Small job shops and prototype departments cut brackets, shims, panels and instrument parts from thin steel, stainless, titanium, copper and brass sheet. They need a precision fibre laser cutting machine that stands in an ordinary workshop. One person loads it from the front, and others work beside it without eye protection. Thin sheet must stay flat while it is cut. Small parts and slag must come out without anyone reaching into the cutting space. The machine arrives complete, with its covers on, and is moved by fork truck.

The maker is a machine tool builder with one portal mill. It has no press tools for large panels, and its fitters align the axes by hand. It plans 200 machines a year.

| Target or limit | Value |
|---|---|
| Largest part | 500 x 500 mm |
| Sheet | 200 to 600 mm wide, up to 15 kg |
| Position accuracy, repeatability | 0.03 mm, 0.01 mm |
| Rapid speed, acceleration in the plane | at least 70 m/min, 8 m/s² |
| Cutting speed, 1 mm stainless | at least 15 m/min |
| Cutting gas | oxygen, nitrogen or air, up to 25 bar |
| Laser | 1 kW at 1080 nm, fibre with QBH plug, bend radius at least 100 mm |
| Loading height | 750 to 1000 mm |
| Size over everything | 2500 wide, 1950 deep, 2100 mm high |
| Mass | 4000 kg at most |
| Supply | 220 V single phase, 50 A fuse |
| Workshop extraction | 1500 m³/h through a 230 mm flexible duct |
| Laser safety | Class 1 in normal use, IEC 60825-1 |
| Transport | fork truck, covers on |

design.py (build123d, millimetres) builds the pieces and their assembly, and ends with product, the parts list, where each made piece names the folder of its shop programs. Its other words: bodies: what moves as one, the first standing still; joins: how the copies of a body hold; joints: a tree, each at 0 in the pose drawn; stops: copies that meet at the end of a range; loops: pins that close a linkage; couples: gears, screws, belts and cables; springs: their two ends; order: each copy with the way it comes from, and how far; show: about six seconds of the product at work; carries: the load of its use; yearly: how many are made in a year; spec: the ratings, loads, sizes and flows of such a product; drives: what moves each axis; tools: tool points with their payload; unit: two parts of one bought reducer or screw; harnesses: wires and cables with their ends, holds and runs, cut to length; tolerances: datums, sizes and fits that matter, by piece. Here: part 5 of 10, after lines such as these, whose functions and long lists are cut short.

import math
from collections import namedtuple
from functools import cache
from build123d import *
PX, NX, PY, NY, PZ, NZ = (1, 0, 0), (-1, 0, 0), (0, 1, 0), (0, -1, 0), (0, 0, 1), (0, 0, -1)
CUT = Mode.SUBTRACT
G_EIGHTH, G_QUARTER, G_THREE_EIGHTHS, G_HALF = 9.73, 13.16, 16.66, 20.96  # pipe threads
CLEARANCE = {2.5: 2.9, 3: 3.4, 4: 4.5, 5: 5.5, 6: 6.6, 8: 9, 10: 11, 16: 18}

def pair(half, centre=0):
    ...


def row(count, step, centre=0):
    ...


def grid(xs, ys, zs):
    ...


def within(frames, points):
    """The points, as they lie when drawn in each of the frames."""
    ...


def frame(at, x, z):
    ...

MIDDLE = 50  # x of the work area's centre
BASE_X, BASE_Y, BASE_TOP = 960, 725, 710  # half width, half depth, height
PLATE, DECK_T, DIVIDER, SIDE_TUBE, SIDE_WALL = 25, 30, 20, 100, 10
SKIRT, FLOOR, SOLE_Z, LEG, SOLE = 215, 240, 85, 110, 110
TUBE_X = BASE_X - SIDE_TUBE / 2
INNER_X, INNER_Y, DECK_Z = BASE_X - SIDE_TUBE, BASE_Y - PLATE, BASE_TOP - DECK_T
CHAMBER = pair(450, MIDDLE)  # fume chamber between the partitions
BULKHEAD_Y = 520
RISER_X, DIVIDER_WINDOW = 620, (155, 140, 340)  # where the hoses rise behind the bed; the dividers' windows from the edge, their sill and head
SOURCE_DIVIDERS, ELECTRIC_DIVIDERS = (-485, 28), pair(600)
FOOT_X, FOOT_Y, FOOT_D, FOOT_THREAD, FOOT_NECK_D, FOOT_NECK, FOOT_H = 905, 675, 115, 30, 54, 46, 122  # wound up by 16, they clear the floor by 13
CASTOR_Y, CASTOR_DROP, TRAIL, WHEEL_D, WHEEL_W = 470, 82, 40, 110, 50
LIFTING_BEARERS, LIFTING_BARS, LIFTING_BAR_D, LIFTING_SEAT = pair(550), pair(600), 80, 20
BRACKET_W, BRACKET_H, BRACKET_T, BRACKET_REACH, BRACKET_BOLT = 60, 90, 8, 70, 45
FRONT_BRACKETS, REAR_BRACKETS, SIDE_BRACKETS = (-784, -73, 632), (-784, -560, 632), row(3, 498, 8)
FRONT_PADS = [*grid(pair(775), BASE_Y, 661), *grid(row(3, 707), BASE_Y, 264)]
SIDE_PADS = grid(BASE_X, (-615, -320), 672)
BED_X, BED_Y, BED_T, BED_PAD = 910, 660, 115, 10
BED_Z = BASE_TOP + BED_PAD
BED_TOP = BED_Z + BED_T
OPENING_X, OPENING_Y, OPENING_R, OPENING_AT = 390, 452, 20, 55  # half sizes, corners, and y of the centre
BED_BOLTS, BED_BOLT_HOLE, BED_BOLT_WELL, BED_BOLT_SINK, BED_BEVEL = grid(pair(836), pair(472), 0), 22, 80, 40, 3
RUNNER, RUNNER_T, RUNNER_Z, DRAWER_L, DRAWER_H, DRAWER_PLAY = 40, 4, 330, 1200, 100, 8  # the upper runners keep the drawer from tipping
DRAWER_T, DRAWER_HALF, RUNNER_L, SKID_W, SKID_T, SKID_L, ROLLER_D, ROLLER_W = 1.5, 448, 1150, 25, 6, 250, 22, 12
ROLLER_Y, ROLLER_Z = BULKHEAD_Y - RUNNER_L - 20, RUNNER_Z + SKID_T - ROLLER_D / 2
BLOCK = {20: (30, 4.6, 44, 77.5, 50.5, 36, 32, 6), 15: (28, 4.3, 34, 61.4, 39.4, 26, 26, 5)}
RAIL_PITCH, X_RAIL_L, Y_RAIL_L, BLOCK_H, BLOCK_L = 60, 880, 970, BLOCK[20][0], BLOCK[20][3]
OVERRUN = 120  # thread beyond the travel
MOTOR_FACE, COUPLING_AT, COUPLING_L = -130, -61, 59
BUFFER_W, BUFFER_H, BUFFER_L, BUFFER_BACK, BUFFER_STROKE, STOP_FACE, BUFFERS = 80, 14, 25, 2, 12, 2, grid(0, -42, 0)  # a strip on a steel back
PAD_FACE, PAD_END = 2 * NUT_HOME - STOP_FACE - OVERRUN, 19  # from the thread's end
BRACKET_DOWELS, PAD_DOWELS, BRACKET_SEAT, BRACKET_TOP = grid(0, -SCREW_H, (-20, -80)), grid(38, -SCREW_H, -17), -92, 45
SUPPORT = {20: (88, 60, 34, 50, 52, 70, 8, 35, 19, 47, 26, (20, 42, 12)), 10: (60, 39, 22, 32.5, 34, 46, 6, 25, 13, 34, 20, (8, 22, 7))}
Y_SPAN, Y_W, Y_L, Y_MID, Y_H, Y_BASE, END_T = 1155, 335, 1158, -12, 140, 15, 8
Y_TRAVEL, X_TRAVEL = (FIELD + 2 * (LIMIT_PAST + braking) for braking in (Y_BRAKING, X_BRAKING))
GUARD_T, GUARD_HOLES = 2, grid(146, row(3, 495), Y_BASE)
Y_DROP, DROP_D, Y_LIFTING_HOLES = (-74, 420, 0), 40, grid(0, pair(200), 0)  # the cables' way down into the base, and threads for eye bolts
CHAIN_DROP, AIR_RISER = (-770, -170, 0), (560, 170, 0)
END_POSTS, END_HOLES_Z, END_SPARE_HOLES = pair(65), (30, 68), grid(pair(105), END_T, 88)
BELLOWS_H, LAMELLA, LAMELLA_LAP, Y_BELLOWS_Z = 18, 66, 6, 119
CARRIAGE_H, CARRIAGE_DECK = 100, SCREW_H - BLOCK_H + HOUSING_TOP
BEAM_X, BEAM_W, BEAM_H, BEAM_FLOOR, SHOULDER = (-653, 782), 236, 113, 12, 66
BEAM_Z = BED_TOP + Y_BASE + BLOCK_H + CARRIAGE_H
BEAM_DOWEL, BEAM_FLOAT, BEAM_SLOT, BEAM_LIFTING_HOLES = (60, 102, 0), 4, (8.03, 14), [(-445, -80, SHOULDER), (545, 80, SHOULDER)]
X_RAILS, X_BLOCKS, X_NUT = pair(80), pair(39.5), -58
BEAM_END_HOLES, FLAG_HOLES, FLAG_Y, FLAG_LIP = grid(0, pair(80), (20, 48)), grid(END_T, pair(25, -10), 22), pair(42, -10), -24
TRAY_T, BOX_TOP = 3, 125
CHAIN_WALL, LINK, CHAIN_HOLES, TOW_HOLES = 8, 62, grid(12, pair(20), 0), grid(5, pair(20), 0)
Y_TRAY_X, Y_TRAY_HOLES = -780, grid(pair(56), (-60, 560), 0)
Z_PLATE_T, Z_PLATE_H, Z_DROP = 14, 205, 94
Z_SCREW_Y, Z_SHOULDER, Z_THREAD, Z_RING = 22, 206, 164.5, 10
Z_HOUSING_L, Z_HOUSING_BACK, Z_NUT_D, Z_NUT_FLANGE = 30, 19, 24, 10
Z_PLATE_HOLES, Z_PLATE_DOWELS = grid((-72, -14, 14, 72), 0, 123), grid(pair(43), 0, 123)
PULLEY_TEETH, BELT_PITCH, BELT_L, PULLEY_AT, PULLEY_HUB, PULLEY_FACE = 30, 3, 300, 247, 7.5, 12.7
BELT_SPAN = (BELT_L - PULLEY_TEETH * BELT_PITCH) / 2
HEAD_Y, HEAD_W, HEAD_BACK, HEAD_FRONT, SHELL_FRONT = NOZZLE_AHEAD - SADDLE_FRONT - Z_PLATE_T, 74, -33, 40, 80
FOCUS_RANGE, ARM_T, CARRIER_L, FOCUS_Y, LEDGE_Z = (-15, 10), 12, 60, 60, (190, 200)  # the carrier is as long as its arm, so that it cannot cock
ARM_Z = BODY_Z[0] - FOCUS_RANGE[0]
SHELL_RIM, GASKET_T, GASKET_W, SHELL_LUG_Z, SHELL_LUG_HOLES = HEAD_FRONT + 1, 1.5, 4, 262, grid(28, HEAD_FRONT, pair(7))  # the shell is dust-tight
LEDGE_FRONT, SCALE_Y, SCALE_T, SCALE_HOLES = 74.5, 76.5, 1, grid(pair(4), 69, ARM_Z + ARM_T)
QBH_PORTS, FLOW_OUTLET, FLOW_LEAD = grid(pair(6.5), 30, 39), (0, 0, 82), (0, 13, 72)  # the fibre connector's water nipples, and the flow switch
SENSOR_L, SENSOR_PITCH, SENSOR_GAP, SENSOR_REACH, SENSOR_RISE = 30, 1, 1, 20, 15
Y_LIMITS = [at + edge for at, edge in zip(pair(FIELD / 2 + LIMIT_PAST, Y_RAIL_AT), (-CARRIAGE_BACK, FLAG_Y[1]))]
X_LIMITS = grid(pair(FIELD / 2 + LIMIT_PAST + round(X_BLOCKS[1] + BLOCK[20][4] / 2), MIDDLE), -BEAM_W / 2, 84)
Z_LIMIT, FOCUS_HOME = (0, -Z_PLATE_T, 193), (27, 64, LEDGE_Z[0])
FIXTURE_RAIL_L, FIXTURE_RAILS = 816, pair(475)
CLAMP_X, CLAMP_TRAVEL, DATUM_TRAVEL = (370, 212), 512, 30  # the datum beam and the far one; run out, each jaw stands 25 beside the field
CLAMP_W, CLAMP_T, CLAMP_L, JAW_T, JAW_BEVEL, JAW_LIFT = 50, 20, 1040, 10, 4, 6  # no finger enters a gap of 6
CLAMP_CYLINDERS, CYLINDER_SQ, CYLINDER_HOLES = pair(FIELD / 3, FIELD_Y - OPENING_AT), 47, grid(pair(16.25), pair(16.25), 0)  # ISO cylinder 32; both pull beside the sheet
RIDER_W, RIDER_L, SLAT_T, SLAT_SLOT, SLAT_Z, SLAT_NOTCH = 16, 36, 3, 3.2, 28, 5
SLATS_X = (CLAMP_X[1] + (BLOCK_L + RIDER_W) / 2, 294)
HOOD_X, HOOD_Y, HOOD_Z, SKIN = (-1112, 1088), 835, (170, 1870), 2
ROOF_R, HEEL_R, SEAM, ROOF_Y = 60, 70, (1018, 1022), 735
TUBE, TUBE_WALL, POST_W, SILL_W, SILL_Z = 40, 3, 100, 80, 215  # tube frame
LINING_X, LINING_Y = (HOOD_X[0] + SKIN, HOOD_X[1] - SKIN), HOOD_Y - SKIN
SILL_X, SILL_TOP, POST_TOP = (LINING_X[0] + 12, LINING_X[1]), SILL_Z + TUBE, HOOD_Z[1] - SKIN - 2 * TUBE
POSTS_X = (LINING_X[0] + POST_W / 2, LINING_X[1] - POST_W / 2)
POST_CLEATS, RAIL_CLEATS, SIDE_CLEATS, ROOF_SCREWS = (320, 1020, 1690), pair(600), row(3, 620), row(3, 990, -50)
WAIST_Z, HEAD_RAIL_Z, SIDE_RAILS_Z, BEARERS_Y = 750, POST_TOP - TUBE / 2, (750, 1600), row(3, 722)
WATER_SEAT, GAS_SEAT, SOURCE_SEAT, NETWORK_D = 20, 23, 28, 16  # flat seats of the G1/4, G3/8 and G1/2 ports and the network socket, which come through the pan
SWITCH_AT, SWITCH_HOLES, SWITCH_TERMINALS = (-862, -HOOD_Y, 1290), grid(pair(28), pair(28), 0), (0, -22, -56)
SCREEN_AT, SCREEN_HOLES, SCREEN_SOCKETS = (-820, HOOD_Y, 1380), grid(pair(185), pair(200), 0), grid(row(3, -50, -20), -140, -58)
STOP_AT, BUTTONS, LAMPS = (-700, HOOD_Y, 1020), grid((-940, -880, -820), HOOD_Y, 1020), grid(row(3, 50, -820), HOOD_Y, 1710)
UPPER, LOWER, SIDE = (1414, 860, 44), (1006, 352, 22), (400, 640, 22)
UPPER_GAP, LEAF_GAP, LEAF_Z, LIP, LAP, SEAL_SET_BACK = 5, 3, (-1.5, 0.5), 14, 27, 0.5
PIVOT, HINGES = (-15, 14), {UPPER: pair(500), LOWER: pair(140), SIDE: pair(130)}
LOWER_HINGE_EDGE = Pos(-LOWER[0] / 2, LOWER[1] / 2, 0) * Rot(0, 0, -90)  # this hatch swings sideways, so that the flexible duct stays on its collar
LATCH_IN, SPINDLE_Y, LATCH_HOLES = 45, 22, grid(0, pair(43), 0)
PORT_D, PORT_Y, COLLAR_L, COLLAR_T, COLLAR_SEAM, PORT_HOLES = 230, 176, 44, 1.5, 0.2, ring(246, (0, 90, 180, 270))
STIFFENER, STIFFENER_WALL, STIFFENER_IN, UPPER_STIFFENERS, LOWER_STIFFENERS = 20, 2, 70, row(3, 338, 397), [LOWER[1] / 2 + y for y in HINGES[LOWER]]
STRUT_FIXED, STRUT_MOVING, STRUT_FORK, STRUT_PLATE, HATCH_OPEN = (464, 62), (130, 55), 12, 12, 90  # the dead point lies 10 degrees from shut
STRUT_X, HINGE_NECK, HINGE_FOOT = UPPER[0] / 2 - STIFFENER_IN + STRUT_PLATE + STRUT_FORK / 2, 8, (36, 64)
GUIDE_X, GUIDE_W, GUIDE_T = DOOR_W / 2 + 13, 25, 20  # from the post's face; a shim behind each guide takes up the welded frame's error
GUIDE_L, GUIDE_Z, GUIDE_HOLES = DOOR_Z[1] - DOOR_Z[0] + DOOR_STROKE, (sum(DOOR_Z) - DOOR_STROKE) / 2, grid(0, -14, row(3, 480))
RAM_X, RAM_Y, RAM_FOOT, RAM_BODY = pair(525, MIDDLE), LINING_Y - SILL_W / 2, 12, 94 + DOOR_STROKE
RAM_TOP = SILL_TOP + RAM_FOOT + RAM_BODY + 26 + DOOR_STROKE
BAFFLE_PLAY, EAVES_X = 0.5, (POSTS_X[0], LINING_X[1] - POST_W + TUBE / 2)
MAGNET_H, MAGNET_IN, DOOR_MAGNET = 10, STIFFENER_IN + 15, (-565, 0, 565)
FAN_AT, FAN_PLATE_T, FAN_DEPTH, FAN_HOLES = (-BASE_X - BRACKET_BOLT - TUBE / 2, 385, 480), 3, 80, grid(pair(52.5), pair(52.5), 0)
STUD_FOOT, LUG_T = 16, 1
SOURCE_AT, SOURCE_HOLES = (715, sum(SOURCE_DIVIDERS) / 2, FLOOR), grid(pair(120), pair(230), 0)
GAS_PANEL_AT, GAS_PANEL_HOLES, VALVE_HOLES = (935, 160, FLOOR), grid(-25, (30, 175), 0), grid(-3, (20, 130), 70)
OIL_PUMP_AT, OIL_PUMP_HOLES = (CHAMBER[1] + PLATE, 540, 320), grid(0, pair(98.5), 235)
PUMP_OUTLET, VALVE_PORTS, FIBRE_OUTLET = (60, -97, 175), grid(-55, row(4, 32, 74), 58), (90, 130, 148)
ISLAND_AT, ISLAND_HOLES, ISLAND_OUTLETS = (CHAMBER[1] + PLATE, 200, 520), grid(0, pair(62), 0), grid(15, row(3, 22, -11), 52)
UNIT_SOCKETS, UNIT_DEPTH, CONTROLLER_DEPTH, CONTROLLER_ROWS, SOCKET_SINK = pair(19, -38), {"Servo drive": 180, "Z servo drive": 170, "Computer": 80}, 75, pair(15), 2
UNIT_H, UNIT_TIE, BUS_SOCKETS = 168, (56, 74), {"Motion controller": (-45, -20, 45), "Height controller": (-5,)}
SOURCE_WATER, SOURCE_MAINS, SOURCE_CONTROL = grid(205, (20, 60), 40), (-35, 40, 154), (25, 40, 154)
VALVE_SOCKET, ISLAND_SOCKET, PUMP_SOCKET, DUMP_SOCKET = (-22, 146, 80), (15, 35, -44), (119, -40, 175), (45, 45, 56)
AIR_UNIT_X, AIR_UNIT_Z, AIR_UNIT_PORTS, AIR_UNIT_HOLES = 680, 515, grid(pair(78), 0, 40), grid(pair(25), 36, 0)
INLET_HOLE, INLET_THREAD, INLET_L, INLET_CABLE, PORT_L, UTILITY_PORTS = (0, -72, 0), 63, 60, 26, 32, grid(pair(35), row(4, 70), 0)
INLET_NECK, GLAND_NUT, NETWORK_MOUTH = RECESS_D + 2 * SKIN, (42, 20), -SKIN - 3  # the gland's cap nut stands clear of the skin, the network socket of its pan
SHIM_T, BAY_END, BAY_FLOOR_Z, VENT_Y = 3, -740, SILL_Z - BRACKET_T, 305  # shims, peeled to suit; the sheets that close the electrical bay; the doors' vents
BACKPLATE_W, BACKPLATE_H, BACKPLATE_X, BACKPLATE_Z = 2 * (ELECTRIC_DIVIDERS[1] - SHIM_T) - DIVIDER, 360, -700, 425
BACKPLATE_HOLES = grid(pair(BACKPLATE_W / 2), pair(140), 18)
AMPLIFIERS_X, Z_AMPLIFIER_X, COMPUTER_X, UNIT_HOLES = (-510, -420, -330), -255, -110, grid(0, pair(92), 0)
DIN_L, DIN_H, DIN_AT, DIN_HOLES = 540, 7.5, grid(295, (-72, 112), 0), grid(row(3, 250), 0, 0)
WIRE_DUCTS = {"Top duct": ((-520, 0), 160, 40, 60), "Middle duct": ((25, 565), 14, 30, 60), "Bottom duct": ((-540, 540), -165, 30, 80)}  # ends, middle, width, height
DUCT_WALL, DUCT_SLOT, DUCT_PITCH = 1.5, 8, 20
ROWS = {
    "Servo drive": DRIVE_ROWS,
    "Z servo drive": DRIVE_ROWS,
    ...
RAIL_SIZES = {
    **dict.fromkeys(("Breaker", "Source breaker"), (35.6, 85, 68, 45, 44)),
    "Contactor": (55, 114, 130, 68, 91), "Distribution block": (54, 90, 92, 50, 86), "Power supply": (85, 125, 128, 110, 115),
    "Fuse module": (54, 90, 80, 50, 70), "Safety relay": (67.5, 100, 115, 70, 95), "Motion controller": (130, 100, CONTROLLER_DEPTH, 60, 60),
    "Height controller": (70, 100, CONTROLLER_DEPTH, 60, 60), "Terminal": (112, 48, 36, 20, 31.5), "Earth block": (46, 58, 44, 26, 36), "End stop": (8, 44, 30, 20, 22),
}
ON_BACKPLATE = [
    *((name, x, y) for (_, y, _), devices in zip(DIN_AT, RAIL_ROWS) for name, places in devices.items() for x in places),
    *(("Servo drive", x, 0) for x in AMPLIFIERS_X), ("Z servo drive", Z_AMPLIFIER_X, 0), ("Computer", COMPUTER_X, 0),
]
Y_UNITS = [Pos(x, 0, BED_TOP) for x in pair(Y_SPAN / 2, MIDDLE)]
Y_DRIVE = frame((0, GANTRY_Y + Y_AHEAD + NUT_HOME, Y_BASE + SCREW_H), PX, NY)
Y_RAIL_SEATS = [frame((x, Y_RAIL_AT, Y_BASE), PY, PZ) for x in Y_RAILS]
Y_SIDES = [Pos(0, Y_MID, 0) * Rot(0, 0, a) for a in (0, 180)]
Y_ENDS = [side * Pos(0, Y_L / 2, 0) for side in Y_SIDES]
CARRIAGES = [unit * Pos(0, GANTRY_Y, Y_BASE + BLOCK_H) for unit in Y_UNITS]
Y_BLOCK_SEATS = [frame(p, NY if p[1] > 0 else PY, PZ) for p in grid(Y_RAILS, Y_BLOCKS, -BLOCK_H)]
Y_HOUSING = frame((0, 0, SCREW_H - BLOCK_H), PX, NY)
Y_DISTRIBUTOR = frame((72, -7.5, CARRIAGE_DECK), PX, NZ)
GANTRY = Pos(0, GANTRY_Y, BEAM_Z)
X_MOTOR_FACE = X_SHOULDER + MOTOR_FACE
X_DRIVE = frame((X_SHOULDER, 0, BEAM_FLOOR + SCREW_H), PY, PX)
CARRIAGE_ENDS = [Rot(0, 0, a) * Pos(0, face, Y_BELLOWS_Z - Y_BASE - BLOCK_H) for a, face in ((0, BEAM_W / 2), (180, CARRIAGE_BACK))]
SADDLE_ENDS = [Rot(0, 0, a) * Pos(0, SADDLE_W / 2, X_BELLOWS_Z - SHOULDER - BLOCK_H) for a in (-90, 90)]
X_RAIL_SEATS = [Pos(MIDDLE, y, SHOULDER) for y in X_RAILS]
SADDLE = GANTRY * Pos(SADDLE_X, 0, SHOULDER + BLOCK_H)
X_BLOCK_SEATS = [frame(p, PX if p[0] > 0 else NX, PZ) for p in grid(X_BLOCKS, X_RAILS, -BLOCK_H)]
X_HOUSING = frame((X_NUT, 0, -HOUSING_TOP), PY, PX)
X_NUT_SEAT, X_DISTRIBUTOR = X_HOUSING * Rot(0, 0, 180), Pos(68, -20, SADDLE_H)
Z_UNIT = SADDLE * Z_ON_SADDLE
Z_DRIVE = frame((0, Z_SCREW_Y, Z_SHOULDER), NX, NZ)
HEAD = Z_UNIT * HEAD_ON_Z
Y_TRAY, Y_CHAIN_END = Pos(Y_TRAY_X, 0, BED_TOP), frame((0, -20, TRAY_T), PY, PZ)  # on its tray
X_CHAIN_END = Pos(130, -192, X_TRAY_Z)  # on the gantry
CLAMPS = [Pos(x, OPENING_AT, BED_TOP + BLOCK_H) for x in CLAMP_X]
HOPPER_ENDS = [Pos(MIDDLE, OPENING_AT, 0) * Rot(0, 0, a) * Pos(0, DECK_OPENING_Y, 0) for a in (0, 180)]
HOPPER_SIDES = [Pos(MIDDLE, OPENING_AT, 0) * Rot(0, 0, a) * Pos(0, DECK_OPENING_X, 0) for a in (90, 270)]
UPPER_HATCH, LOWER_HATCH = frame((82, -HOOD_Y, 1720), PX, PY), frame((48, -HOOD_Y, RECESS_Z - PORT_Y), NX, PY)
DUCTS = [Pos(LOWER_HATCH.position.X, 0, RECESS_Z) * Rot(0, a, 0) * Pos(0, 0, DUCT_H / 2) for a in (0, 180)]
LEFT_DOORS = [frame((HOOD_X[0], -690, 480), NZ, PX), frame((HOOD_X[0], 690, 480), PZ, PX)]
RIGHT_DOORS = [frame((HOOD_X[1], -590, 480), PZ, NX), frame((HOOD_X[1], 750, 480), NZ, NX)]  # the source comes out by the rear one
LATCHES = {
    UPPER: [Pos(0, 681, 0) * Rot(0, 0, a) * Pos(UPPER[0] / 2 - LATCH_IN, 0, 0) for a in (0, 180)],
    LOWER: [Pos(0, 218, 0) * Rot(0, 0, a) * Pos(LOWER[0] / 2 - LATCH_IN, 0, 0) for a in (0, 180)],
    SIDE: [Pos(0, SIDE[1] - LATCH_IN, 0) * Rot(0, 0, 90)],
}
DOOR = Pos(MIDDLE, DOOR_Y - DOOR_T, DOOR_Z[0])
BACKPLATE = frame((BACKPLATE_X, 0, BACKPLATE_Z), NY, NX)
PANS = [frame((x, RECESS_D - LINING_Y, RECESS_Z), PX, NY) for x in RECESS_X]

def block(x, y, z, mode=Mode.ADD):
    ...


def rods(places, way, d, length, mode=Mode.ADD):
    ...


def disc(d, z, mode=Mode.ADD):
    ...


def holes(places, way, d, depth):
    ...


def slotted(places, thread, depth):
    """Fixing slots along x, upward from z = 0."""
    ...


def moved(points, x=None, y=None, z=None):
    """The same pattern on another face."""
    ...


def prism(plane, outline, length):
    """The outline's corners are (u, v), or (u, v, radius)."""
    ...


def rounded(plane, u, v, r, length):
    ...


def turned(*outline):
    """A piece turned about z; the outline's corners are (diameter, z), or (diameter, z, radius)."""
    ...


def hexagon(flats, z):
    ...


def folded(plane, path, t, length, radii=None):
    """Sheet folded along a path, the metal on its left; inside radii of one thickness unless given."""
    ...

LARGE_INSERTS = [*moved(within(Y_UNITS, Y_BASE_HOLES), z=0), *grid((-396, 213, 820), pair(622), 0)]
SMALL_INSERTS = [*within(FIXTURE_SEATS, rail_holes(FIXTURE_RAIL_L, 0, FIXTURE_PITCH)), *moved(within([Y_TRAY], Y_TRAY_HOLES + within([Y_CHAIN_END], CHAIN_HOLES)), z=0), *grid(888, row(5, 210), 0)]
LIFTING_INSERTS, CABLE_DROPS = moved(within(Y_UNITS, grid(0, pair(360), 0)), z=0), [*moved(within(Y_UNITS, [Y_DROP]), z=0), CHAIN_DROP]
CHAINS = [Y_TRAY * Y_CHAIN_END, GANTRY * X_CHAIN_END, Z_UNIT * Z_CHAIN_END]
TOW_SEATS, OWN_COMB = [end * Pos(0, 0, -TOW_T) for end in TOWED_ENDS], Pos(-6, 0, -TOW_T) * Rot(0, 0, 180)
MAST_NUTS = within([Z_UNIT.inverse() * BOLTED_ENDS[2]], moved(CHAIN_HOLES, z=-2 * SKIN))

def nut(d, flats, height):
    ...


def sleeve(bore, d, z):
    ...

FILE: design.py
# Services


def make_laser_source():
    with BuildPart() as source:
        block(pair(180), pair(220), (0, 132))
        block(pair(150), pair(240), (0, 3))
        holes(SOURCE_HOLES, PZ, 6.6, 3)
        for z in row(5, 14, 70):  # vents
            block((178, 180), (-190, -60), pair(3, z), CUT)
        rods(SOURCE_WATER, NX, 20, 25)
        holes(SOURCE_WATER, NX, 6.5, 25)
        block(pair(60), (-20, SOURCE_MAINS[1]), (132, 174))  # terminal box
        holes(grid(row(3, 8, SOURCE_MAINS[0]), *SOURCE_MAINS[1:]), NY, 5, 10)
        block(pair(20, FIBRE_OUTLET[0]), (160, 210), (132, 164))
        rods([FIBRE_OUTLET], PY, 24, 30)
    return source.part


def make_gas_panel():
    with BuildPart() as panel:
        add(folded(Plane.XZ, [(-45, 0), (0, 0), (0, 285)], 3, (-205, 0)))
        block(pair(5), (150, 205), (160, 285), CUT)
        holes(GAS_PANEL_HOLES, PZ, 6.6, 3)
        holes(VALVE_HOLES, PX, CLEARANCE[5], 3)
    return panel.part

def make_gas_valves():
    with BuildPart() as valves:
        block((-40, -3), (8, 142), (50, 95))
        rods(grid(-22, row(3, 32, 58), 95), PZ, 28, 55)  # oxygen, nitrogen, air
        block((-39, -5), (110, 140), (95, 185))  # proportional valve
        rods(VALVE_PORTS, PX, 14, 15)  # push-in fittings for tube 8
        holes(VALVE_PORTS, PX, 6, 15)
        rods([VALVE_SOCKET], NY, 14, 4)
        holes(VALVE_HOLES, NX, 5, 12)
    return valves.part


def make_oil_pump():
    with BuildPart() as pump:
        add(rounded(Plane.XY, (3, 125), pair(90), 15, (0, 130)))
        block((0, 115), pair(85), (130, 220))
        block((0, 3), pair(107.5), (130, 250))
        holes(OIL_PUMP_HOLES, PX, 7, 3)
        rods([(115, 45, 175)], PX, 42, 10)  # gauge
        rods([PUMP_OUTLET], PY, 11, 12)
        holes([PUMP_OUTLET], PY, 2.5, 12)
        rods([PUMP_SOCKET], NX, 14, 4)
    return pump.part


def make_valve_island():
    with BuildPart() as island:
        block((0, 30), pair(54), pair(40))
        block((0, 3), pair(70), pair(12))
        holes(ISLAND_HOLES, PX, CLEARANCE[6], 3)
        for y in row(3, 30):  # two jaws and the door, each valve on its pilot check
            block((30, 62), pair(9, y), pair(40))
            block((62, 90), pair(9, y), pair(55))
        rods(grid(50, row(3, 30)[:2], -40), NZ, 16, 22)  # the jaws' pressure switches
        rods([(54, 30, -40)], NZ, 14, 30)  # the regulator's knob
        rods([ISLAND_SOCKET], PZ, 14, 4)
        rods(ISLAND_OUTLETS, NZ, 12, 12)
        holes(ISLAND_OUTLETS, NZ, 4, 12)
        add(Pos(15, 0, 0) * sleeve(6, 14, (-55, -40)))  # inlet
    return island.part


def weld_port(thread, seat, tube, bore):
    """A pipe thread and its seat, flush with the pan's outside, and a compression end inside."""
    return turned((thread, -SKIN), (seat, -SKIN), (seat, 0), (seat + 5, 0), (seat + 5, 16), (tube + 6, 16), (tube + 6, PORT_L), (bore, PORT_L), (bore, 14), (thread, 14))


def make_water_port():  # G1/4
    return weld_port(G_QUARTER, WATER_SEAT, 6, 4)


def make_flow_switch():  # its swivel nut sits on the return port's cone end
    with BuildPart() as switch:
        add(hexagon(17, (PORT_L - 10, PORT_L + 4)))
        add(rounded(Plane.XY, pair(12), (-12, 19), 3, (PORT_L + 4, FLOW_LEAD[2])))
        rods([FLOW_OUTLET], NZ, 12, 12)
        disc(12, (0, PORT_L), CUT)
        disc(4, (0, FLOW_OUTLET[2]), CUT)
    return switch.part


def make_gas_port():  # G3/8
    return weld_port(G_THREE_EIGHTHS, GAS_SEAT, 8, 5)


def make_source_port():  # G1/2
    return weld_port(G_HALF, SOURCE_SEAT, 12, 6.5)


def make_network_ring():
    return sleeve(NETWORK_D, 26, (0, 12))


def make_network_socket():
    with BuildPart() as socket:
        disc(NETWORK_D, (NETWORK_MOUTH, 30))
        add(hexagon(19, (12, 17)))
        add(sleeve(8, 12, (NETWORK_MOUTH, NETWORK_MOUTH + 9)), mode=CUT)  # M12 female
    return socket.part


def make_inlet_ring():
    return sleeve(INLET_THREAD, 76, (0, 16))


def make_mains_inlet():
    """The supply cable is wired in for good: a gland grips it, and its cores end in covered terminals."""
    with BuildPart() as inlet:
        add(turned((0, -INLET_NECK), (40, -INLET_NECK), (40, 1), (INLET_THREAD, 1), (INLET_THREAD, 16), (72, 16), (72, 24), (62, 24), (62, 42), (50, 46), (50, INLET_L), (0, INLET_L)))
        add(hexagon(GLAND_NUT[0], (-INLET_NECK - GLAND_NUT[1], -INLET_NECK)))
        disc(INLET_CABLE, (-INLET_NECK - GLAND_NUT[1], 40), CUT)
        holes([*grid(pair(9), 8, INLET_L), (0, -12, INLET_L)], NZ, 6.5, 14)
    return inlet.part


def make_earth_stud():
    return turned((0, 0), (25, 0), (25, STUD_FOOT), (6, STUD_FOOT), (6, STUD_FOOT + 15), (0, STUD_FOOT + 15))


def make_earth_nut():
    return nut(6, 10, 5.2)


def make_air_service_unit():  # its back lies on z = 0, and the air flows along x
    inlet, outlet = AIR_UNIT_PORTS
    axis = inlet[2]
    with BuildPart() as unit:
        block(pair(60), pair(20), pair(20, axis))
        block(pair(34), (-20, 45), (0, 3))
        block(pair(20), pair(20), (0, axis))
        holes(AIR_UNIT_HOLES, PZ, CLEARANCE[6], 3)
        rods([(0, 0, axis)], NY, 36, 105)  # filter bowl
        rods([(0, 0, axis)], NY, 10, 118)  # drain
        rods([(0, 0, axis)], PY, 28, 70)  # regulator
        rods([(-45, 0, axis)], PY, 22, 42)  # dump valve
        block(pair(12, DUMP_SOCKET[0]), (20, 60), pair(12, axis))  # solenoid of the safety dump valve
        rods([DUMP_SOCKET], NZ, 10, 4)
        rods([(0, 0, axis)], PZ, 38, 36)  # gauge
        for port, way in ((inlet, PX), (outlet, NX)):
            rods([port], way, 14, 18)
        holes([inlet], PX, 6, outlet[0] - inlet[0])
    return unit.part


def duct_holes(name):
    (start, stop), y, *_ = WIRE_DUCTS[name]
    count = 2 + (stop - start) // 800
    return grid(row(count, (stop - start - 80) / (count - 1), (start + stop) / 2), y, 0)


def make_backplate():
    half = BACKPLATE_W / 2
    with BuildPart() as plate:
        add(folded(Plane.XZ, [(-half, 30), (-half, -3), (half, -3), (half, 30)], 3, pair(BACKPLATE_H / 2)))
        holes(BACKPLATE_HOLES[:2], PX, 6.6, BACKPLATE_W)
        holes(within([Pos(x, 0, 0) for x in (*AMPLIFIERS_X, Z_AMPLIFIER_X, COMPUTER_X)], UNIT_HOLES) + within(map(Pos, DIN_AT), DIN_HOLES), NZ, 5, 3)
        holes([place for name in WIRE_DUCTS for place in duct_holes(name)], NZ, 5, 3)
    return plate.part


def make_backplate_shim():
    return sleeve(CLEARANCE[6], 18, (0, SHIM_T))


def make_bay_floor():
    """It closes the electrical bay between base and skin."""
    heel = HOOD_X[0] + HEEL_R - math.sqrt((HEEL_R - SKIN - 1) ** 2 - (HOOD_Z[0] + HEEL_R - BAY_FLOOR_Z + SKIN) ** 2)
    with BuildPart() as sheet:
        block((heel, BAY_END), pair(LINING_Y - 1), (-SKIN, 0))
        block((-BASE_X - BAFFLE_PLAY, BAY_END), pair(BASE_Y + BAFFLE_PLAY), (-SKIN, 0), CUT)
        holes([(x, y, 0) for x, y, _ in within(SILL_BRACKETS + SIDE_TABS, [(0, BRACKET_BOLT, 0)]) if x < BAY_END], NZ, 10, SKIN)  # for the tips of the sills' screws
    return sheet.part


def make_bay_wall():
    inner, outer, sill = BASE_Y + 1, LINING_Y - 1, LINING_Y - SILL_W
    return prism(Plane.YZ, [(inner, BAY_FLOOR_Z + 1), (sill, BAY_FLOOR_Z + 1), (sill, SILL_TOP), (outer, SILL_TOP), (outer, BASE_TOP - 1), (inner, BASE_TOP - 1)], pair(SKIN / 2))


def make_vent_filter():
    with BuildPart() as cassette:
        add(rounded(Plane.XY, pair(70), pair(70), 5, (0, 14)))
        block(pair(62), pair(62), (12, 14), CUT)
    return cassette.part


def make_fan_seal():  # the door squeezes it by 30%
    with BuildPart() as collar:
        add(rounded(Plane.XY, pair(74), pair(74), 8, (0, 5)))
        add(rounded(Plane.XY, pair(60), pair(60), 3, (0, 5)), mode=CUT)
    return collar.part


def wire_duct(name):
    """Its fingers are broken out opposite each row of terminals."""
    ends, y, width, height = WIRE_DUCTS[name]
    w, t, neck = width / 2, DUCT_WALL, height - 8
    half = [(w, 0), (w, neck), (w - t, neck), (w - t, neck + 4), (w - 1, neck + 4), (w - t, height - t), (w - 2 * t, height - t), (w - 2 * t, neck - t), (w - t, neck - 2 * t), (w - t, t)]
    with BuildPart() as duct:
        add(prism(Plane.YZ, [(y + u, z) for u, z in half] + [(y - u, z) for u, z in half[::-1]], ends))
        slots = row((ends[1] - ends[0]) // DUCT_PITCH - 1, DUCT_PITCH, sum(ends) / 2)
        for side in (-1, 1):
            entries = [(x + r.x, r.ways * r.pitch / 2 + 14) for unit, x, level in ON_BACKPLATE for r in ROWS.get(unit, {}).values() if r.side == -side and 0 < side * (level - y) < 170 and r.z < height]
            fingers = [x for x in row(len(slots) + 1, DUCT_PITCH, sum(ends) / 2) if any(abs(x - middle) < reach for middle, reach in entries)]
            for places, size in ((slots, DUCT_SLOT), (fingers, DUCT_PITCH)):
                if places:
                    with Locations(*grid(places, y + side * w, 8)):
                        Box(size, 6 * t, height, align=(Align.CENTER, Align.CENTER, Align.MIN), mode=CUT)
        slotted(duct_holes(name), 5, t)
    return duct.part


def duct_lid(name):
    ends, y, width, height = WIRE_DUCTS[name]
    w, t = width / 2, DUCT_WALL
    half = [(w, height), (w, height - 7), (w - 1, height - 7), (w - t, height - 5), (w - t, height - 4), (w - 1, height - 4), (w - 1, height - t)]
    return prism(Plane.YZ, [(y + u, z) for u, z in half] + [(y - u, z) for u, z in half[::-1]], ends)


def make_top_duct():
    return wire_duct("Top duct")


def make_middle_duct():
    return wire_duct("Middle duct")


def make_bottom_duct():
    return wire_duct("Bottom duct")


def make_top_duct_lid():
    return duct_lid("Top duct")


def make_middle_duct_lid():
    return duct_lid("Middle duct")


def make_bottom_duct_lid():
    return duct_lid("Bottom duct")


def wall_unit(name, width):
    with BuildPart() as unit:
        block(pair(width / 2), pair(UNIT_H / 2), (0, UNIT_DEPTH[name]))
        block(pair(15), pair(100), (0, 3))
        holes(UNIT_HOLES, PZ, 5.5, 3)
        for r in ROWS[name].values():
            block(pair(r.d / 2 + 1, r.x), pair(SOCKET_SINK, r.side * UNIT_H / 2), pair(8, r.z), CUT)
    return unit.part


def servo_drive(name, width):
    depth, (y, reach) = UNIT_DEPTH[name], UNIT_TIE
    with BuildPart() as drive:
        add(wall_unit(name, width))
        for socket in UNIT_SOCKETS:
            block(pair(8), pair(16, socket), (depth - SOCKET_SINK, depth), CUT)
        block(pair(14), pair(8, 30), (depth - 1, depth), CUT)  # display
        add(folded(Plane.YZ, [(y - 6, depth + reach - SKIN), (y + 10, depth + reach - SKIN), (y + 10, depth)], SKIN, pair(7)))  # strain relief
    return drive.part


def make_servo_drive():
    return servo_drive("Servo drive", 70)


def make_z_servo_drive():
    return servo_drive("Z servo drive", 40)


def make_computer():
    depth = UNIT_DEPTH["Computer"]
    with BuildPart() as computer:
        add(wall_unit("Computer", 200))
        with Locations(*grid(row(12, 12, -20), 25, depth)):  # cooling fins
            Box(7, 100, 20, mode=CUT)
        block(pair(8, 75), pair(8, UNIT_SOCKETS[1]), (depth - SOCKET_SINK, depth), CUT)
    return computer.part


def make_din_rail():
    half = [(13.5, 0), (13.5, 6.5), (17.5, 6.5), (17.5, DIN_H), (12.5, DIN_H), (12.5, 1)]
    with BuildPart() as rail:
        add(prism(Plane.YZ, half + [(-y, z) for y, z in half[::-1]], pair(DIN_L / 2)))
        holes(DIN_HOLES, PZ, 5.5, 1)
    return rail.part


def din_device(name):
    width, height, depth, nose, shoulder = RAIL_SIZES[name]
    with BuildPart() as device:
        block(pair(width / 2), pair(height / 2), (2, shoulder + DIN_H))
        block(pair(width / 2), pair(nose / 2), (2, depth + DIN_H))
        block(pair(width / 2), pair(17.55), (6.45, DIN_H), CUT)
        block(pair(width / 2), pair(16.9), (0, 6.45), CUT)
        for r in ROWS.get(name, {}).values():
            holes(grid(row(r.ways, r.pitch, r.x), r.side * height / 2, r.z), (0, -r.side, 0), r.d, 10)
    return device.part


def make_breaker():
    _, _, depth, _, shoulder = RAIL_SIZES["Breaker"]
    with BuildPart() as breaker:
        add(din_device("Breaker"))
        block(pair(15), (2, 10), (depth + DIN_H, depth + DIN_H + 8))  # toggle
        holes(grid(pair(ROWS["Breaker"]["top"].pitch / 2), pair(33), shoulder + DIN_H), NZ, 7, 8)
    return breaker.part


def make_contactor():
    return din_device("Contactor")


def make_power_supply():
    return din_device("Power supply")


def make_safety_relay():
    return din_device("Safety relay")


def controller(name):
    face = pair(SOCKET_SINK, CONTROLLER_DEPTH + DIN_H)
    with BuildPart() as device:
        add(din_device(name))
        block(pair(RAIL_SIZES[name][0] / 2 - 8), pair(6, CONTROLLER_ROWS[1]), face, CUT)  # header for pluggable terminals
        for x in BUS_SOCKETS[name]:
            block(pair(8, x), pair(8, CONTROLLER_ROWS[0]), face, CUT)
    return device.part


def make_motion_controller():
    return controller("Motion controller")


def make_height_controller():
    return controller("Height controller")


def make_terminal():
    return din_device("Terminal")


def make_distribution_block():
    return din_device("Distribution block")


def make_fuse_module():
    return din_device("Fuse module")


def make_earth_block():
    ways = ROWS["Earth block"]["top"]
    with BuildPart() as earth:
        add(din_device("Earth block"))
        holes(grid(row(ways.ways, ways.pitch), 0, RAIL_SIZES["Earth block"][2] + DIN_H), NZ, 7.5, 14)
    return earth.part


def make_end_stop():
    return din_device("End stop")


# Where the copies stand


def at(points):
    return [Pos(p) for p in points]


def nested(*levels):
    """Every place of each level, within every place of the level before."""
    places = [Location()]
    for level in levels:
        places = [outer * inner for outer in places for inner in (level if isinstance(level, list) else [level])]
    return places


def facing(points, way):
    return [Plane(p, z_dir=way).location for p in points]


def into(frames, points, way, under=0):
    """Screws whose shanks point one way, their heads so far past the points."""
    return nested(frames, facing(points, -Vector(way)), Pos(0, 0, -under))


def at_both_ends(near, far, under=0):
    """Screws at the motor's end and at the far end of each long ball screw."""
    return [place for drive, tail in zip(DRIVES, TAILS) for place in into(drive, near, NY, under) + into(tail, far, NY, under)]


def cleats(points, inward, side=PZ, width=TUBE):
    """On one side of the tubes that lie behind these points of a panel."""
    return [frame(p, Vector(side).cross(Vector(inward)), inward) * Pos(0, width / 2, 0) for p in points]


def post_cleats(y, inward):
    return [place for x, side in zip(POSTS_X, (PX, NX)) for place in cleats(grid(x, y, POST_CLEATS), inward, side, POST_W)]


ORIGIN, HALF_TURN, FLIP = (0, 0, 0), Rot(0, 0, 180), Rot(180, 0, 0)
BOTH_WAYS, ON_BED = [Location(), HALF_TURN], Pos(0, 0, BED_TOP)
FEET = nested(BOTH_WAYS, at(grid(pair(FOOT_X), FOOT_Y, 0)))
CASTORS = at(grid(pair(TUBE_X), pair(CASTOR_Y), FLOOR - SIDE_TUBE))
ROLLERS = [frame((x, ROLLER_Y, ROLLER_Z), PZ, way) for x, way in zip(CHAMBER, (PX, NX))]
BED_STOPS = nested(BOTH_WAYS, at(moved(BED_BOLTS[2:], x=BED_X, z=BED_Z)))
SILL_BRACKETS = at(grid(FRONT_BRACKETS, BASE_Y, SILL_Z)) + nested(at(grid(REAR_BRACKETS, -BASE_Y, SILL_Z)), HALF_TURN)
SIDE_TABS = [Pos(s * BASE_X, y, SILL_Z) * Rot(0, 0, -90 * s) for s in (1, -1) for y in SIDE_BRACKETS]
DRIVES = [*nested(Y_UNITS, Y_DRIVE), GANTRY * X_DRIVE]
TAILS = [drive * Pos(0, 0, travel + OVERRUN) for drive, travel in zip(DRIVES, (Y_TRAVEL, Y_TRAVEL, X_TRAVEL))]
MOTORS = [drive * Pos(0, 0, MOTOR_FACE) * Rot(0, 0, turn) for drive, turn in zip(DRIVES, (90, 90, 0))]
HOUSINGS = [*nested(CARRIAGES, Y_HOUSING), SADDLE * X_HOUSING]
GUARDS, SENSOR_SIDE = nested(Y_UNITS, Y_SIDES, Pos(Y_W / 2, 0, 0)), Y_UNITS[1] * Pos(Y_W / 2, 0, 0)
BEAM_ENDS = nested(GANTRY, at(grid(BEAM_X, 0, 0)))
Z_SCREW = Z_UNIT * Z_DRIVE
Z_TAIL = Z_SCREW * Pos(0, 0, Z_THREAD)
PULLEYS = nested(Z_UNIT, at(grid(0, (Z_SCREW_Y, Z_SCREW_Y - BELT_SPAN), PULLEY_AT)))
FOCUS_MOTOR = HEAD * Pos(0, FOCUS_Y, LEDGE_Z[1])
SHELL_LUGS = nested(HEAD * Pos(0, 0, SHELL_LUG_Z), [Location(), Rot(0, 180, 0)])
BELLOWS_PLATE, SENSOR_RAIL = GANTRY * Pos(X_MOTOR_FACE, 0, 0), SENSOR_SIDE * Pos(0, 425, 78)
SENSOR_BRACKETS = nested(SENSOR_SIDE, [Pos(-GUARD_T, Y_LIMITS[0], Y_BASE + BLOCK_H + CARRIAGE_DECK) * HALF_TURN, Pos(0, Y_LIMITS[1], BEAM_Z - BED_TOP + FLAG_LIP - SKIN)], Pos(0, 0, -SENSOR_GAP - SENSOR_RISE))
# Each sensor: the face that its nut bears on, and how far its target lies beyond (carriage, flag, X blocks, Z nut housing, focus scale)
SENSORS = [
    *((bracket * Pos(SENSOR_REACH, 0, -SKIN), SKIN + SENSOR_RISE + SENSOR_GAP) for bracket in SENSOR_BRACKETS),
    *((seat, BEAM_W / 2 - X_RAILS[1] - BLOCK[20][2] / 2) for seat in nested(GANTRY, facing(X_LIMITS, PY))),
    (Z_UNIT * frame(Z_LIMIT, PX, PY), Z_PLATE_T + Z_SCREW_Y - Z_HOUSING_BACK),
    (HEAD * frame(FOCUS_HOME, PY, NZ), LEDGE_Z[0] - ARM_Z - ARM_T - SCALE_T - FOCUS_RANGE[1]),
]
CLAMP_BLOCKS, CLAMP_ENDS = nested(CLAMPS, at(grid(0, FIXTURE_RAILS, -BLOCK_H))), nested(CLAMPS, BOTH_WAYS, Pos(0, CLAMP_L / 2, 0))
JAW_RAMS = [clamp * Pos(0, y, 0) * turn for clamp, turn in zip(CLAMPS, BOTH_WAYS) for y in CLAMP_CYLINDERS]  # their ports look away from the cut
LOCKS = [clamp * Pos(0, FIXTURE_RAILS[1], 0) * turn for clamp, turn in zip(CLAMPS, BOTH_WAYS[::-1])]
BESIDE_BLOCK = (BLOCK_L + RIDER_W) / 2
STOP_RIDERS = grid((CLAMP_X[1] - CLAMP_TRAVEL - BESIDE_BLOCK, CLAMP_X[0] - BESIDE_BLOCK, CLAMP_X[0] + DATUM_TRAVEL + BESIDE_BLOCK), FIXTURE_RAILS[0], 0)
RIDERS = nested(Pos(0, OPENING_AT, BED_TOP), at([STOP_RIDERS[0], *grid(SLATS_X, FIXTURE_RAILS, 0), *STOP_RIDERS[1:]]))
CLEATS_ON = {
    "Rear panel": post_cleats(-LINING_Y, PY) + cleats(grid(RAIL_CLEATS, -LINING_Y, (WAIST_Z, HEAD_RAIL_Z)), PY),
    "Front panel": post_cleats(LINING_Y, NY) + cleats(grid(RAIL_CLEATS, LINING_Y, HEAD_RAIL_Z), NY),
    "Left panel": cleats(grid(LINING_X[0], SIDE_CLEATS, SIDE_RAILS_Z), PX),
    "End cover": cleats(grid(LINING_X[1], SIDE_CLEATS, SIDE_RAILS_Z), NX),
}
SIDE_DOORS = LEFT_DOORS + RIGHT_DOORS
HATCHES = [(UPPER_HATCH, UPPER), (LOWER_HATCH, LOWER), *((door, SIDE) for door in SIDE_DOORS)]
HINGE_PINS = [hatch * (LOWER_HINGE_EDGE if size == LOWER else Location()) * Pos(x, *PIVOT) for hatch, size in HATCHES for x in HINGES[size]]
LATCH_SEATS = [hatch * latch for hatch, size in HATCHES for latch in LATCHES[size]]
SPINDLES = nested(LATCH_SEATS, Pos(0, SPINDLE_Y, 0))
PORT = LOWER_HATCH * Pos(0, PORT_Y, LEAF_Z[0]) * FLIP
STRUTS = [UPPER_HATCH * frame((x, *STRUT_MOVING), Vector(0, *STRUT_FIXED) - Vector(0, *STRUT_MOVING), PX) for x in (STRUT_X, -STRUT_X)]
FIXED_EYES, MOVING_EYES = (nested(UPPER_HATCH, Pos(0, *eye), BOTH_WAYS, Pos(STRUT_X, 0, 0)) for eye in (STRUT_FIXED, STRUT_MOVING))
GUIDES = [Pos(MIDDLE, LINING_Y, GUIDE_Z) * Rot(0, turn, 0) * Pos(GUIDE_X, 0, 0) for turn in (0, 180)]
RAM_FEET, ROD_ENDS = at(grid(RAM_X, RAM_Y, SILL_TOP)), at(grid(RAM_X, RAM_Y, RAM_TOP))
SWITCH, SCREEN, DEVICES = frame(SWITCH_AT, PX, NY), frame(SCREEN_AT, NX, PY), facing([STOP_AT, *BUTTONS, *LAMPS], PY)
DIN_RAILS = nested(BACKPLATE, at(DIN_AT))
ON_BASE, LAMP, FAN = Pos(0, 0, BASE_TOP), frame((MIDDLE, BEARERS_Y[2], POST_TOP + TUBE), PX, NZ), frame(FAN_AT, NY, NX)
INLET, UTILITIES = PANS[0] * frame(INLET_HOLE, NX, NZ), nested(PANS[1], facing(UTILITY_PORTS, NZ))
INTERLOCKS = [UPPER_HATCH * Pos(MAGNET_IN - UPPER[0] / 2, UPPER_STIFFENERS[2], LEAF_Z[1] + STIFFENER) * HALF_TURN,
              LOWER_HATCH * Pos(LOWER[0] / 2 - MAGNET_IN, LOWER_STIFFENERS[1], LEAF_Z[1] + STIFFENER), DOOR * frame(DOOR_MAGNET, PX, NY)]
EARTH_STUDS = {  # what each is welded on, and its seat
    "base": ("Electric divider-1", frame((-905, ELECTRIC_DIVIDERS[0] - DIVIDER / 2, 310), PZ, NY)),
    "frame": ("Corner post-1", frame((LINING_X[0] + POST_W, TUBE / 2 - LINING_Y, 420), PY, PX)),
    "panel": ("Rear panel-1", frame((-975, -LINING_Y, 520), NZ, PY)),
    **{f"sill {k}": ("Side sill-1", frame((-BASE_X - BRACKET_BOLT, 570 * s, SILL_TOP), (0, s, 0), PZ)) for k, s in ((1, -1), (2, 1))},
    **{f"door {k}": (f"Side door-{k}", door * frame((0, 40, LEAF_Z[1]), way, PZ)) for k, door, way in zip((1, 2), LEFT_DOORS, (PX, NX))},
    "sill 3": ("Side sill-1", frame((-BASE_X - BRACKET_BOLT, -130, SILL_TOP), PY, PZ)),
    "side": ("Left panel-1", frame((LINING_X[0], 0, 400), NZ, PX)),
    **{f"sill {k}": ("Side sill-2", frame((BASE_X + BRACKET_BOLT, y, SILL_TOP), way, PZ)) for k, y, way in ((4, -460, NY), (5, 630, PY), (6, -570, NY))},
    **{f"door {k}": (f"Side door-{k}", door * frame((0, 40, LEAF_Z[1]), way, PZ)) for k, door, way in zip((3, 4), RIGHT_DOORS, (NX, PX))},
    "cover": ("End cover-1", frame((LINING_X[1], -700, 400), NZ, NX)),
    "work": ("Right partition-1", frame((CHAMBER[1] + PLATE, 110, 590), PZ, PX)),
}
WINDOW_X, WINDOW_SILL, WINDOW_HEAD = BASE_X - DIVIDER_WINDOW[0], FLOOR + DIVIDER_WINDOW[1], FLOOR + DIVIDER_WINDOW[2]
TIE_MOUNTS = {  # what each is stuck on, and its seat
    **{f"window {k}": (f"Source divider-{k}", frame((WINDOW_X, y, WINDOW_HEAD), PY, NZ)) for k, y in enumerate(SOURCE_DIVIDERS, 1)},
    "window 3": ("Electric divider-2", frame((-WINDOW_X, ELECTRIC_DIVIDERS[1], WINDOW_HEAD), NY, NZ)),
    "riser": ("Rear plate-1", frame((RISER_X, -INNER_Y, 640), PZ, PY)),
    "partition": ("Right partition-1", frame((CHAMBER[1] + PLATE, 400, 450), NZ, PX)),
    **{f"front {k}": ("Front plate-1", frame((x, INNER_Y, 295), NX, NY)) for k, x in enumerate(pair(-230, MIDDLE), 1)},
    **{f"deck {k}": ("Deck plate-1", frame((x, y, DECK_Z), way, NZ)) for k, (x, y, way) in enumerate(((CHAIN_DROP[0], -40, NY), (CHAIN_DROP[0], 160, NY), (-720, 470, NX), (640, 340, PY)), 1)},
    **{f"bed {k}": ("Granite bed-1", frame((x, -636, BED_TOP), NX, PZ)) for k, x in enumerate(row(3, -540, -100), 1)},
    "bed 4": ("Granite bed-1", frame((Y_TRAY_X - 13, -330, BED_TOP), PY, PZ)),
    "opening": ("Granite bed-1", frame((CLAMP_X[1] - CLAMP_TRAVEL / 2, OPENING_AT - OPENING_Y, 745), PX, PY)),
    "y base": ("Y base-2", Y_UNITS[1] * frame((85, 465, Y_BASE), NX, PZ)),
    "groove": ("Granite bed-1", Y_UNITS[1] * frame((Y_W / 2 + 18, Y_DROP[1], 0), NX, PZ)),
    **{f"guard {k}": ("Y guard-3", SENSOR_SIDE * frame((-GUARD_T, y, 40), PY, NX)) for k, y in enumerate((Y_LIMITS[0] + 116, 100), 1)},
    **{f"clamp {k}": ("Clamp beam-2", CLAMPS[1] * frame((-10, y, 0), PY, NZ)) for k, y in enumerate((-250, 150), 1)},
    "head": ("Head body-1", HEAD * frame((0, HEAD_FRONT, 278), NZ, PY)),
    **{f"sill {k}": ("Front sill-1", frame((x, RAM_Y - 22, SILL_TOP), NX, PZ)) for k, x in enumerate(pair(-250, MIDDLE), 1)},
    **{f"outer jamb {k}": (f"Source divider-{k}", frame((WINDOW_X + 45, y, 490), PY, NX)) for k, y in enumerate(SOURCE_DIVIDERS, 1)},
    **{f"inner jamb {k}": (f"Source divider-{k}", frame((WINDOW_X - 45, y, 430), NY, PX)) for k, y in enumerate(SOURCE_DIVIDERS, 1)},
    "water": ("Source divider-1", frame((WINDOW_X + 10, SOURCE_DIVIDERS[0], WINDOW_SILL), PY, PZ)),
    **{f"bay jamb {k}": (f"Electric divider-{k}", frame((45 - WINDOW_X, y, 540), PY, NX)) for k, y in enumerate(ELECTRIC_DIVIDERS, 1)},
    "earth": ("Electric divider-1", frame((-WINDOW_X, ELECTRIC_DIVIDERS[0], WINDOW_SILL), NY, PZ)),
    **{f"bulkhead {k}": ("Bulkhead-1", frame((x, BULKHEAD_Y + PLATE, 295), PX, PY)) for k, x in enumerate(pair(230, MIDDLE), 1)},
    **{f"floor {k}": ("Floor plate-1", frame((x, y, FLOOR), way, PZ)) for k, (x, y, way) in enumerate(((-590, 635, PX), (720, 400, NY), (-830, 70, PY)), 1)},
    **{f"corner {k}": ("Lower tube-2", frame((-TUBE_X, y, FLOOR), NX, PZ)) for k, y in enumerate(pair(670), 1)},
    "bearer": ("Roof bearer-3", frame((-720, BEARERS_Y[2], POST_TOP + TUBE), PX, NZ)),
    "screen back": ("Touch screen-1", SCREEN * frame((-80, 40, -60), NX, NZ)),
    "rear rail": ("Long rail-1", frame((-800, TUBE - LINING_Y, WAIST_Z), PX, PY)),
}

PLACES = {
    # Base
    "Floor plate": [Pos(0, 0, FLOOR)],
    "Deck plate": [Pos(0, 0, BASE_TOP)],
    "Front plate": [Pos(0, BASE_Y - PLATE / 2, 0)],
    "Rear plate": [Pos(0, PLATE / 2 - BASE_Y, 0)],
    "Left partition": [Pos(CHAMBER[0] - PLATE / 2, 0, FLOOR)],
    "Right partition": [Pos(CHAMBER[1] + PLATE / 2, 0, FLOOR)],
    "Bulkhead": [Pos(MIDDLE, BULKHEAD_Y, FLOOR)],
    "Source divider": at(grid(BASE_X, SOURCE_DIVIDERS, FLOOR)),
    "Electric divider": nested(at(grid(-BASE_X, ELECTRIC_DIVIDERS, FLOOR)), HALF_TURN),
    "Lower tube": nested(BOTH_WAYS, Pos(TUBE_X, 0, FLOOR - SIDE_TUBE / 2)),
    "Upper tube": nested(BOTH_WAYS, Pos(TUBE_X, 0, BASE_TOP - SIDE_TUBE / 2)),
    "Lifting bearer": at(grid(0, LIFTING_BEARERS, FLOOR - SIDE_TUBE)),
    "Sole": nested(FEET, Pos(0, 0, SOLE_Z)),

    "Leg cheek": nested(BOTH_WAYS, at(grid(pair(TUBE_X), INNER_Y - SOLE, SOLE_Z + PLATE))),
    "Leg web": at(grid(pair(BASE_X - (LEG + SIDE_TUBE) / 2), pair(INNER_Y - SOLE / 2), SOLE_Z + PLATE)),
    "Front pad": at(FRONT_PADS),
    "Side pad": at(SIDE_PADS),
    "Bed pad": nested(BOTH_WAYS, Pos(BED_BOLTS[3]), Pos(0, 0, BASE_TOP)),
    "Mirrored bed pad": nested(BOTH_WAYS, Pos(BED_BOLTS[2]), Pos(0, 0, BASE_TOP)),
    "Bed stop": BED_STOPS,
    "Sill bracket": SILL_BRACKETS,
    "Side bracket": SIDE_TABS,
    "Drawer runner": nested(Pos(MIDDLE, BULKHEAD_Y - RUNNER_L / 2, RUNNER_Z), BOTH_WAYS, Pos(CHAMBER[0] - MIDDLE, 0, 0), [Rot(0, 90, 0), Pos(0, 0, SKID_T + DRAWER_H + DRAWER_PLAY)]),
    "Foot": FEET,
    "Foot nut": nested(FEET, Pos(0, 0, SOLE_Z - 15)),
    "Castor fork": CASTORS,
    "Castor wheel": nested(CASTORS, Pos(0, TRAIL, -CASTOR_DROP)),
    "Hopper end": [ON_BASE * HOPPER_ENDS[1]],
    "Hopper side": nested(Pos(0, 0, BASE_TOP), HOPPER_SIDES),
    "Slag shield": [ON_BASE * HOPPER_ENDS[0]],
    "Scrap drawer": [Pos(MIDDLE, BULKHEAD_Y, RUNNER_Z + SKID_T)],
    "Drawer skid": at(grid(pair(DRAWER_HALF - 4 - SKID_W / 2, MIDDLE), BULKHEAD_Y - 10, RUNNER_Z)),
    "Roller stud": ROLLERS,
    "Roller ring": ROLLERS,
    "Duct half": nested(Pos(0, -BASE_Y, 0), DUCTS),
    "Chain grommet": [ON_BASE * Pos(CHAIN_DROP)],
    "Motor grommet": [ON_BASE * Pos(CABLE_DROPS[0])],
    "Granite bed": [ON_BED],
    "Lifting insert": nested(ON_BED, at(LIFTING_INSERTS)),
    "Large insert": nested(ON_BED, at(LARGE_INSERTS)),
    "Small insert": nested(ON_BED, at(SMALL_INSERTS)),
    "Bed washer": at(moved(BED_BOLTS, z=BED_TOP - BED_BOLT_SINK)),
    # Drives of Y, Y and X
    "Motor bracket": DRIVES,
    "Small dowel": nested(DRIVES, facing(BRACKET_DOWELS, PY), Pos(0, 0, -10)) + nested(Z_UNIT, facing(Z_PLATE_DOWELS, PY), Pos(0, 0, -Z_PLATE_T - 10))
    + nested(TAILS, facing(PAD_DOWELS, PY), Pos(0, 0, -10)),
    "Support pad": TAILS,
    "Buffer": [place for drive, tail in zip(DRIVES, TAILS) for place in nested(drive, at(moved(BUFFERS, z=STOP_FACE))) + nested(tail, at(moved(BUFFERS, z=PAD_FACE)), FLIP)],
    "Fixed support": DRIVES,
    "Fixed bearing": DRIVES,
    "Free support": TAILS,
    "Free bearing": TAILS,
    "Circlip": nested(TAILS, Pos(0, 0, SUPPORT[20][-1][2])),
    "Lock nut": nested(DRIVES, Pos(0, 0, -SUPPORT[20][9]), FLIP),
    "Coupling": nested(DRIVES, Pos(0, 0, COUPLING_AT)),
    "Servo case": MOTORS,
    "Servo shaft": MOTORS,
    "Nut housing": HOUSINGS,
    "Oil distributor": [*nested(CARRIAGES, Y_DISTRIBUTOR), SADDLE * X_DISTRIBUTOR],
    "Limit sensor": [seat * Pos(0, 0, target - SENSOR_GAP) for seat, target in SENSORS],
    "Sensor nut": [seat * FLIP for seat, _ in SENSORS[:-1]] + [SENSORS[-1][0]] + nested(SENSOR_BRACKETS, Pos(SENSOR_REACH, 0, 0)),
    # Y axes
    "Y base": Y_UNITS,
    "Y rail": nested(Y_UNITS, Y_RAIL_SEATS),
    "Y block": nested(CARRIAGES, Y_BLOCK_SEATS),
    "Y screw": DRIVES[:2],
    "Y nut": HOUSINGS[:2],
    "Y carriage": CARRIAGES,
    "Large dowel": nested(CARRIAGES, Pos(BEAM_DOWEL), Pos(0, 0, CARRIAGE_H - 12)),
    "Y guard": GUARDS,
    "Bellows ledge": nested(GUARDS, Pos(-GUARD_T, 0, Y_BELLOWS_Z)),
    "Sensor rail": [SENSOR_RAIL],
    "Sensor bracket": SENSOR_BRACKETS,
    "End post": nested(Y_UNITS, Y_ENDS, at(grid(END_POSTS, 0, 0))),
    "Y end plate": nested(Y_UNITS, Y_ENDS),
    "Y front bellows": nested(CARRIAGES, CARRIAGE_ENDS[0]),
    "Y rear bellows": nested(CARRIAGES, CARRIAGE_ENDS[1]),
    "Y tray": [Y_TRAY],
    "Y chain": CHAINS[:1],
    "Y chain end": [TOW_SEATS[0]],
    "X chain end": [TOW_SEATS[1]],
    "Z chain end": [TOW_SEATS[2]],
    "Tie mount": [seat for _, seat in TIE_MOUNTS.values()],
    # Gantry
    "Beam": [GANTRY],
    "X rail": nested(GANTRY, X_RAIL_SEATS),
    "X block": nested(SADDLE, X_BLOCK_SEATS),
    "X screw": DRIVES[2:],
    "X nut": [SADDLE * X_NUT_SEAT],
    "Beam end plate": [BEAM_ENDS[1]],
    "Bellows plate": [BELLOWS_PLATE],
    "Limit flag": [BEAM_ENDS[1]],
    "Motor box": [BEAM_ENDS[0]],
    "Y chain bracket": [BEAM_ENDS[0] * Pos(-SKIN, 0, 0)],
    "X tray": [GANTRY],
    "Clinch nut": nested(GANTRY * X_CHAIN_END, facing(moved(CHAIN_HOLES, z=-TRAY_T), NZ)) + nested(Z_UNIT, facing(MAST_NUTS, NY)),
    "X chain": CHAINS[1:2],
    "X short bellows": [SADDLE * SADDLE_ENDS[0]],
    "X long bellows": [SADDLE * SADDLE_ENDS[1]],
    # Saddle and Z axis
    "Saddle": [SADDLE],
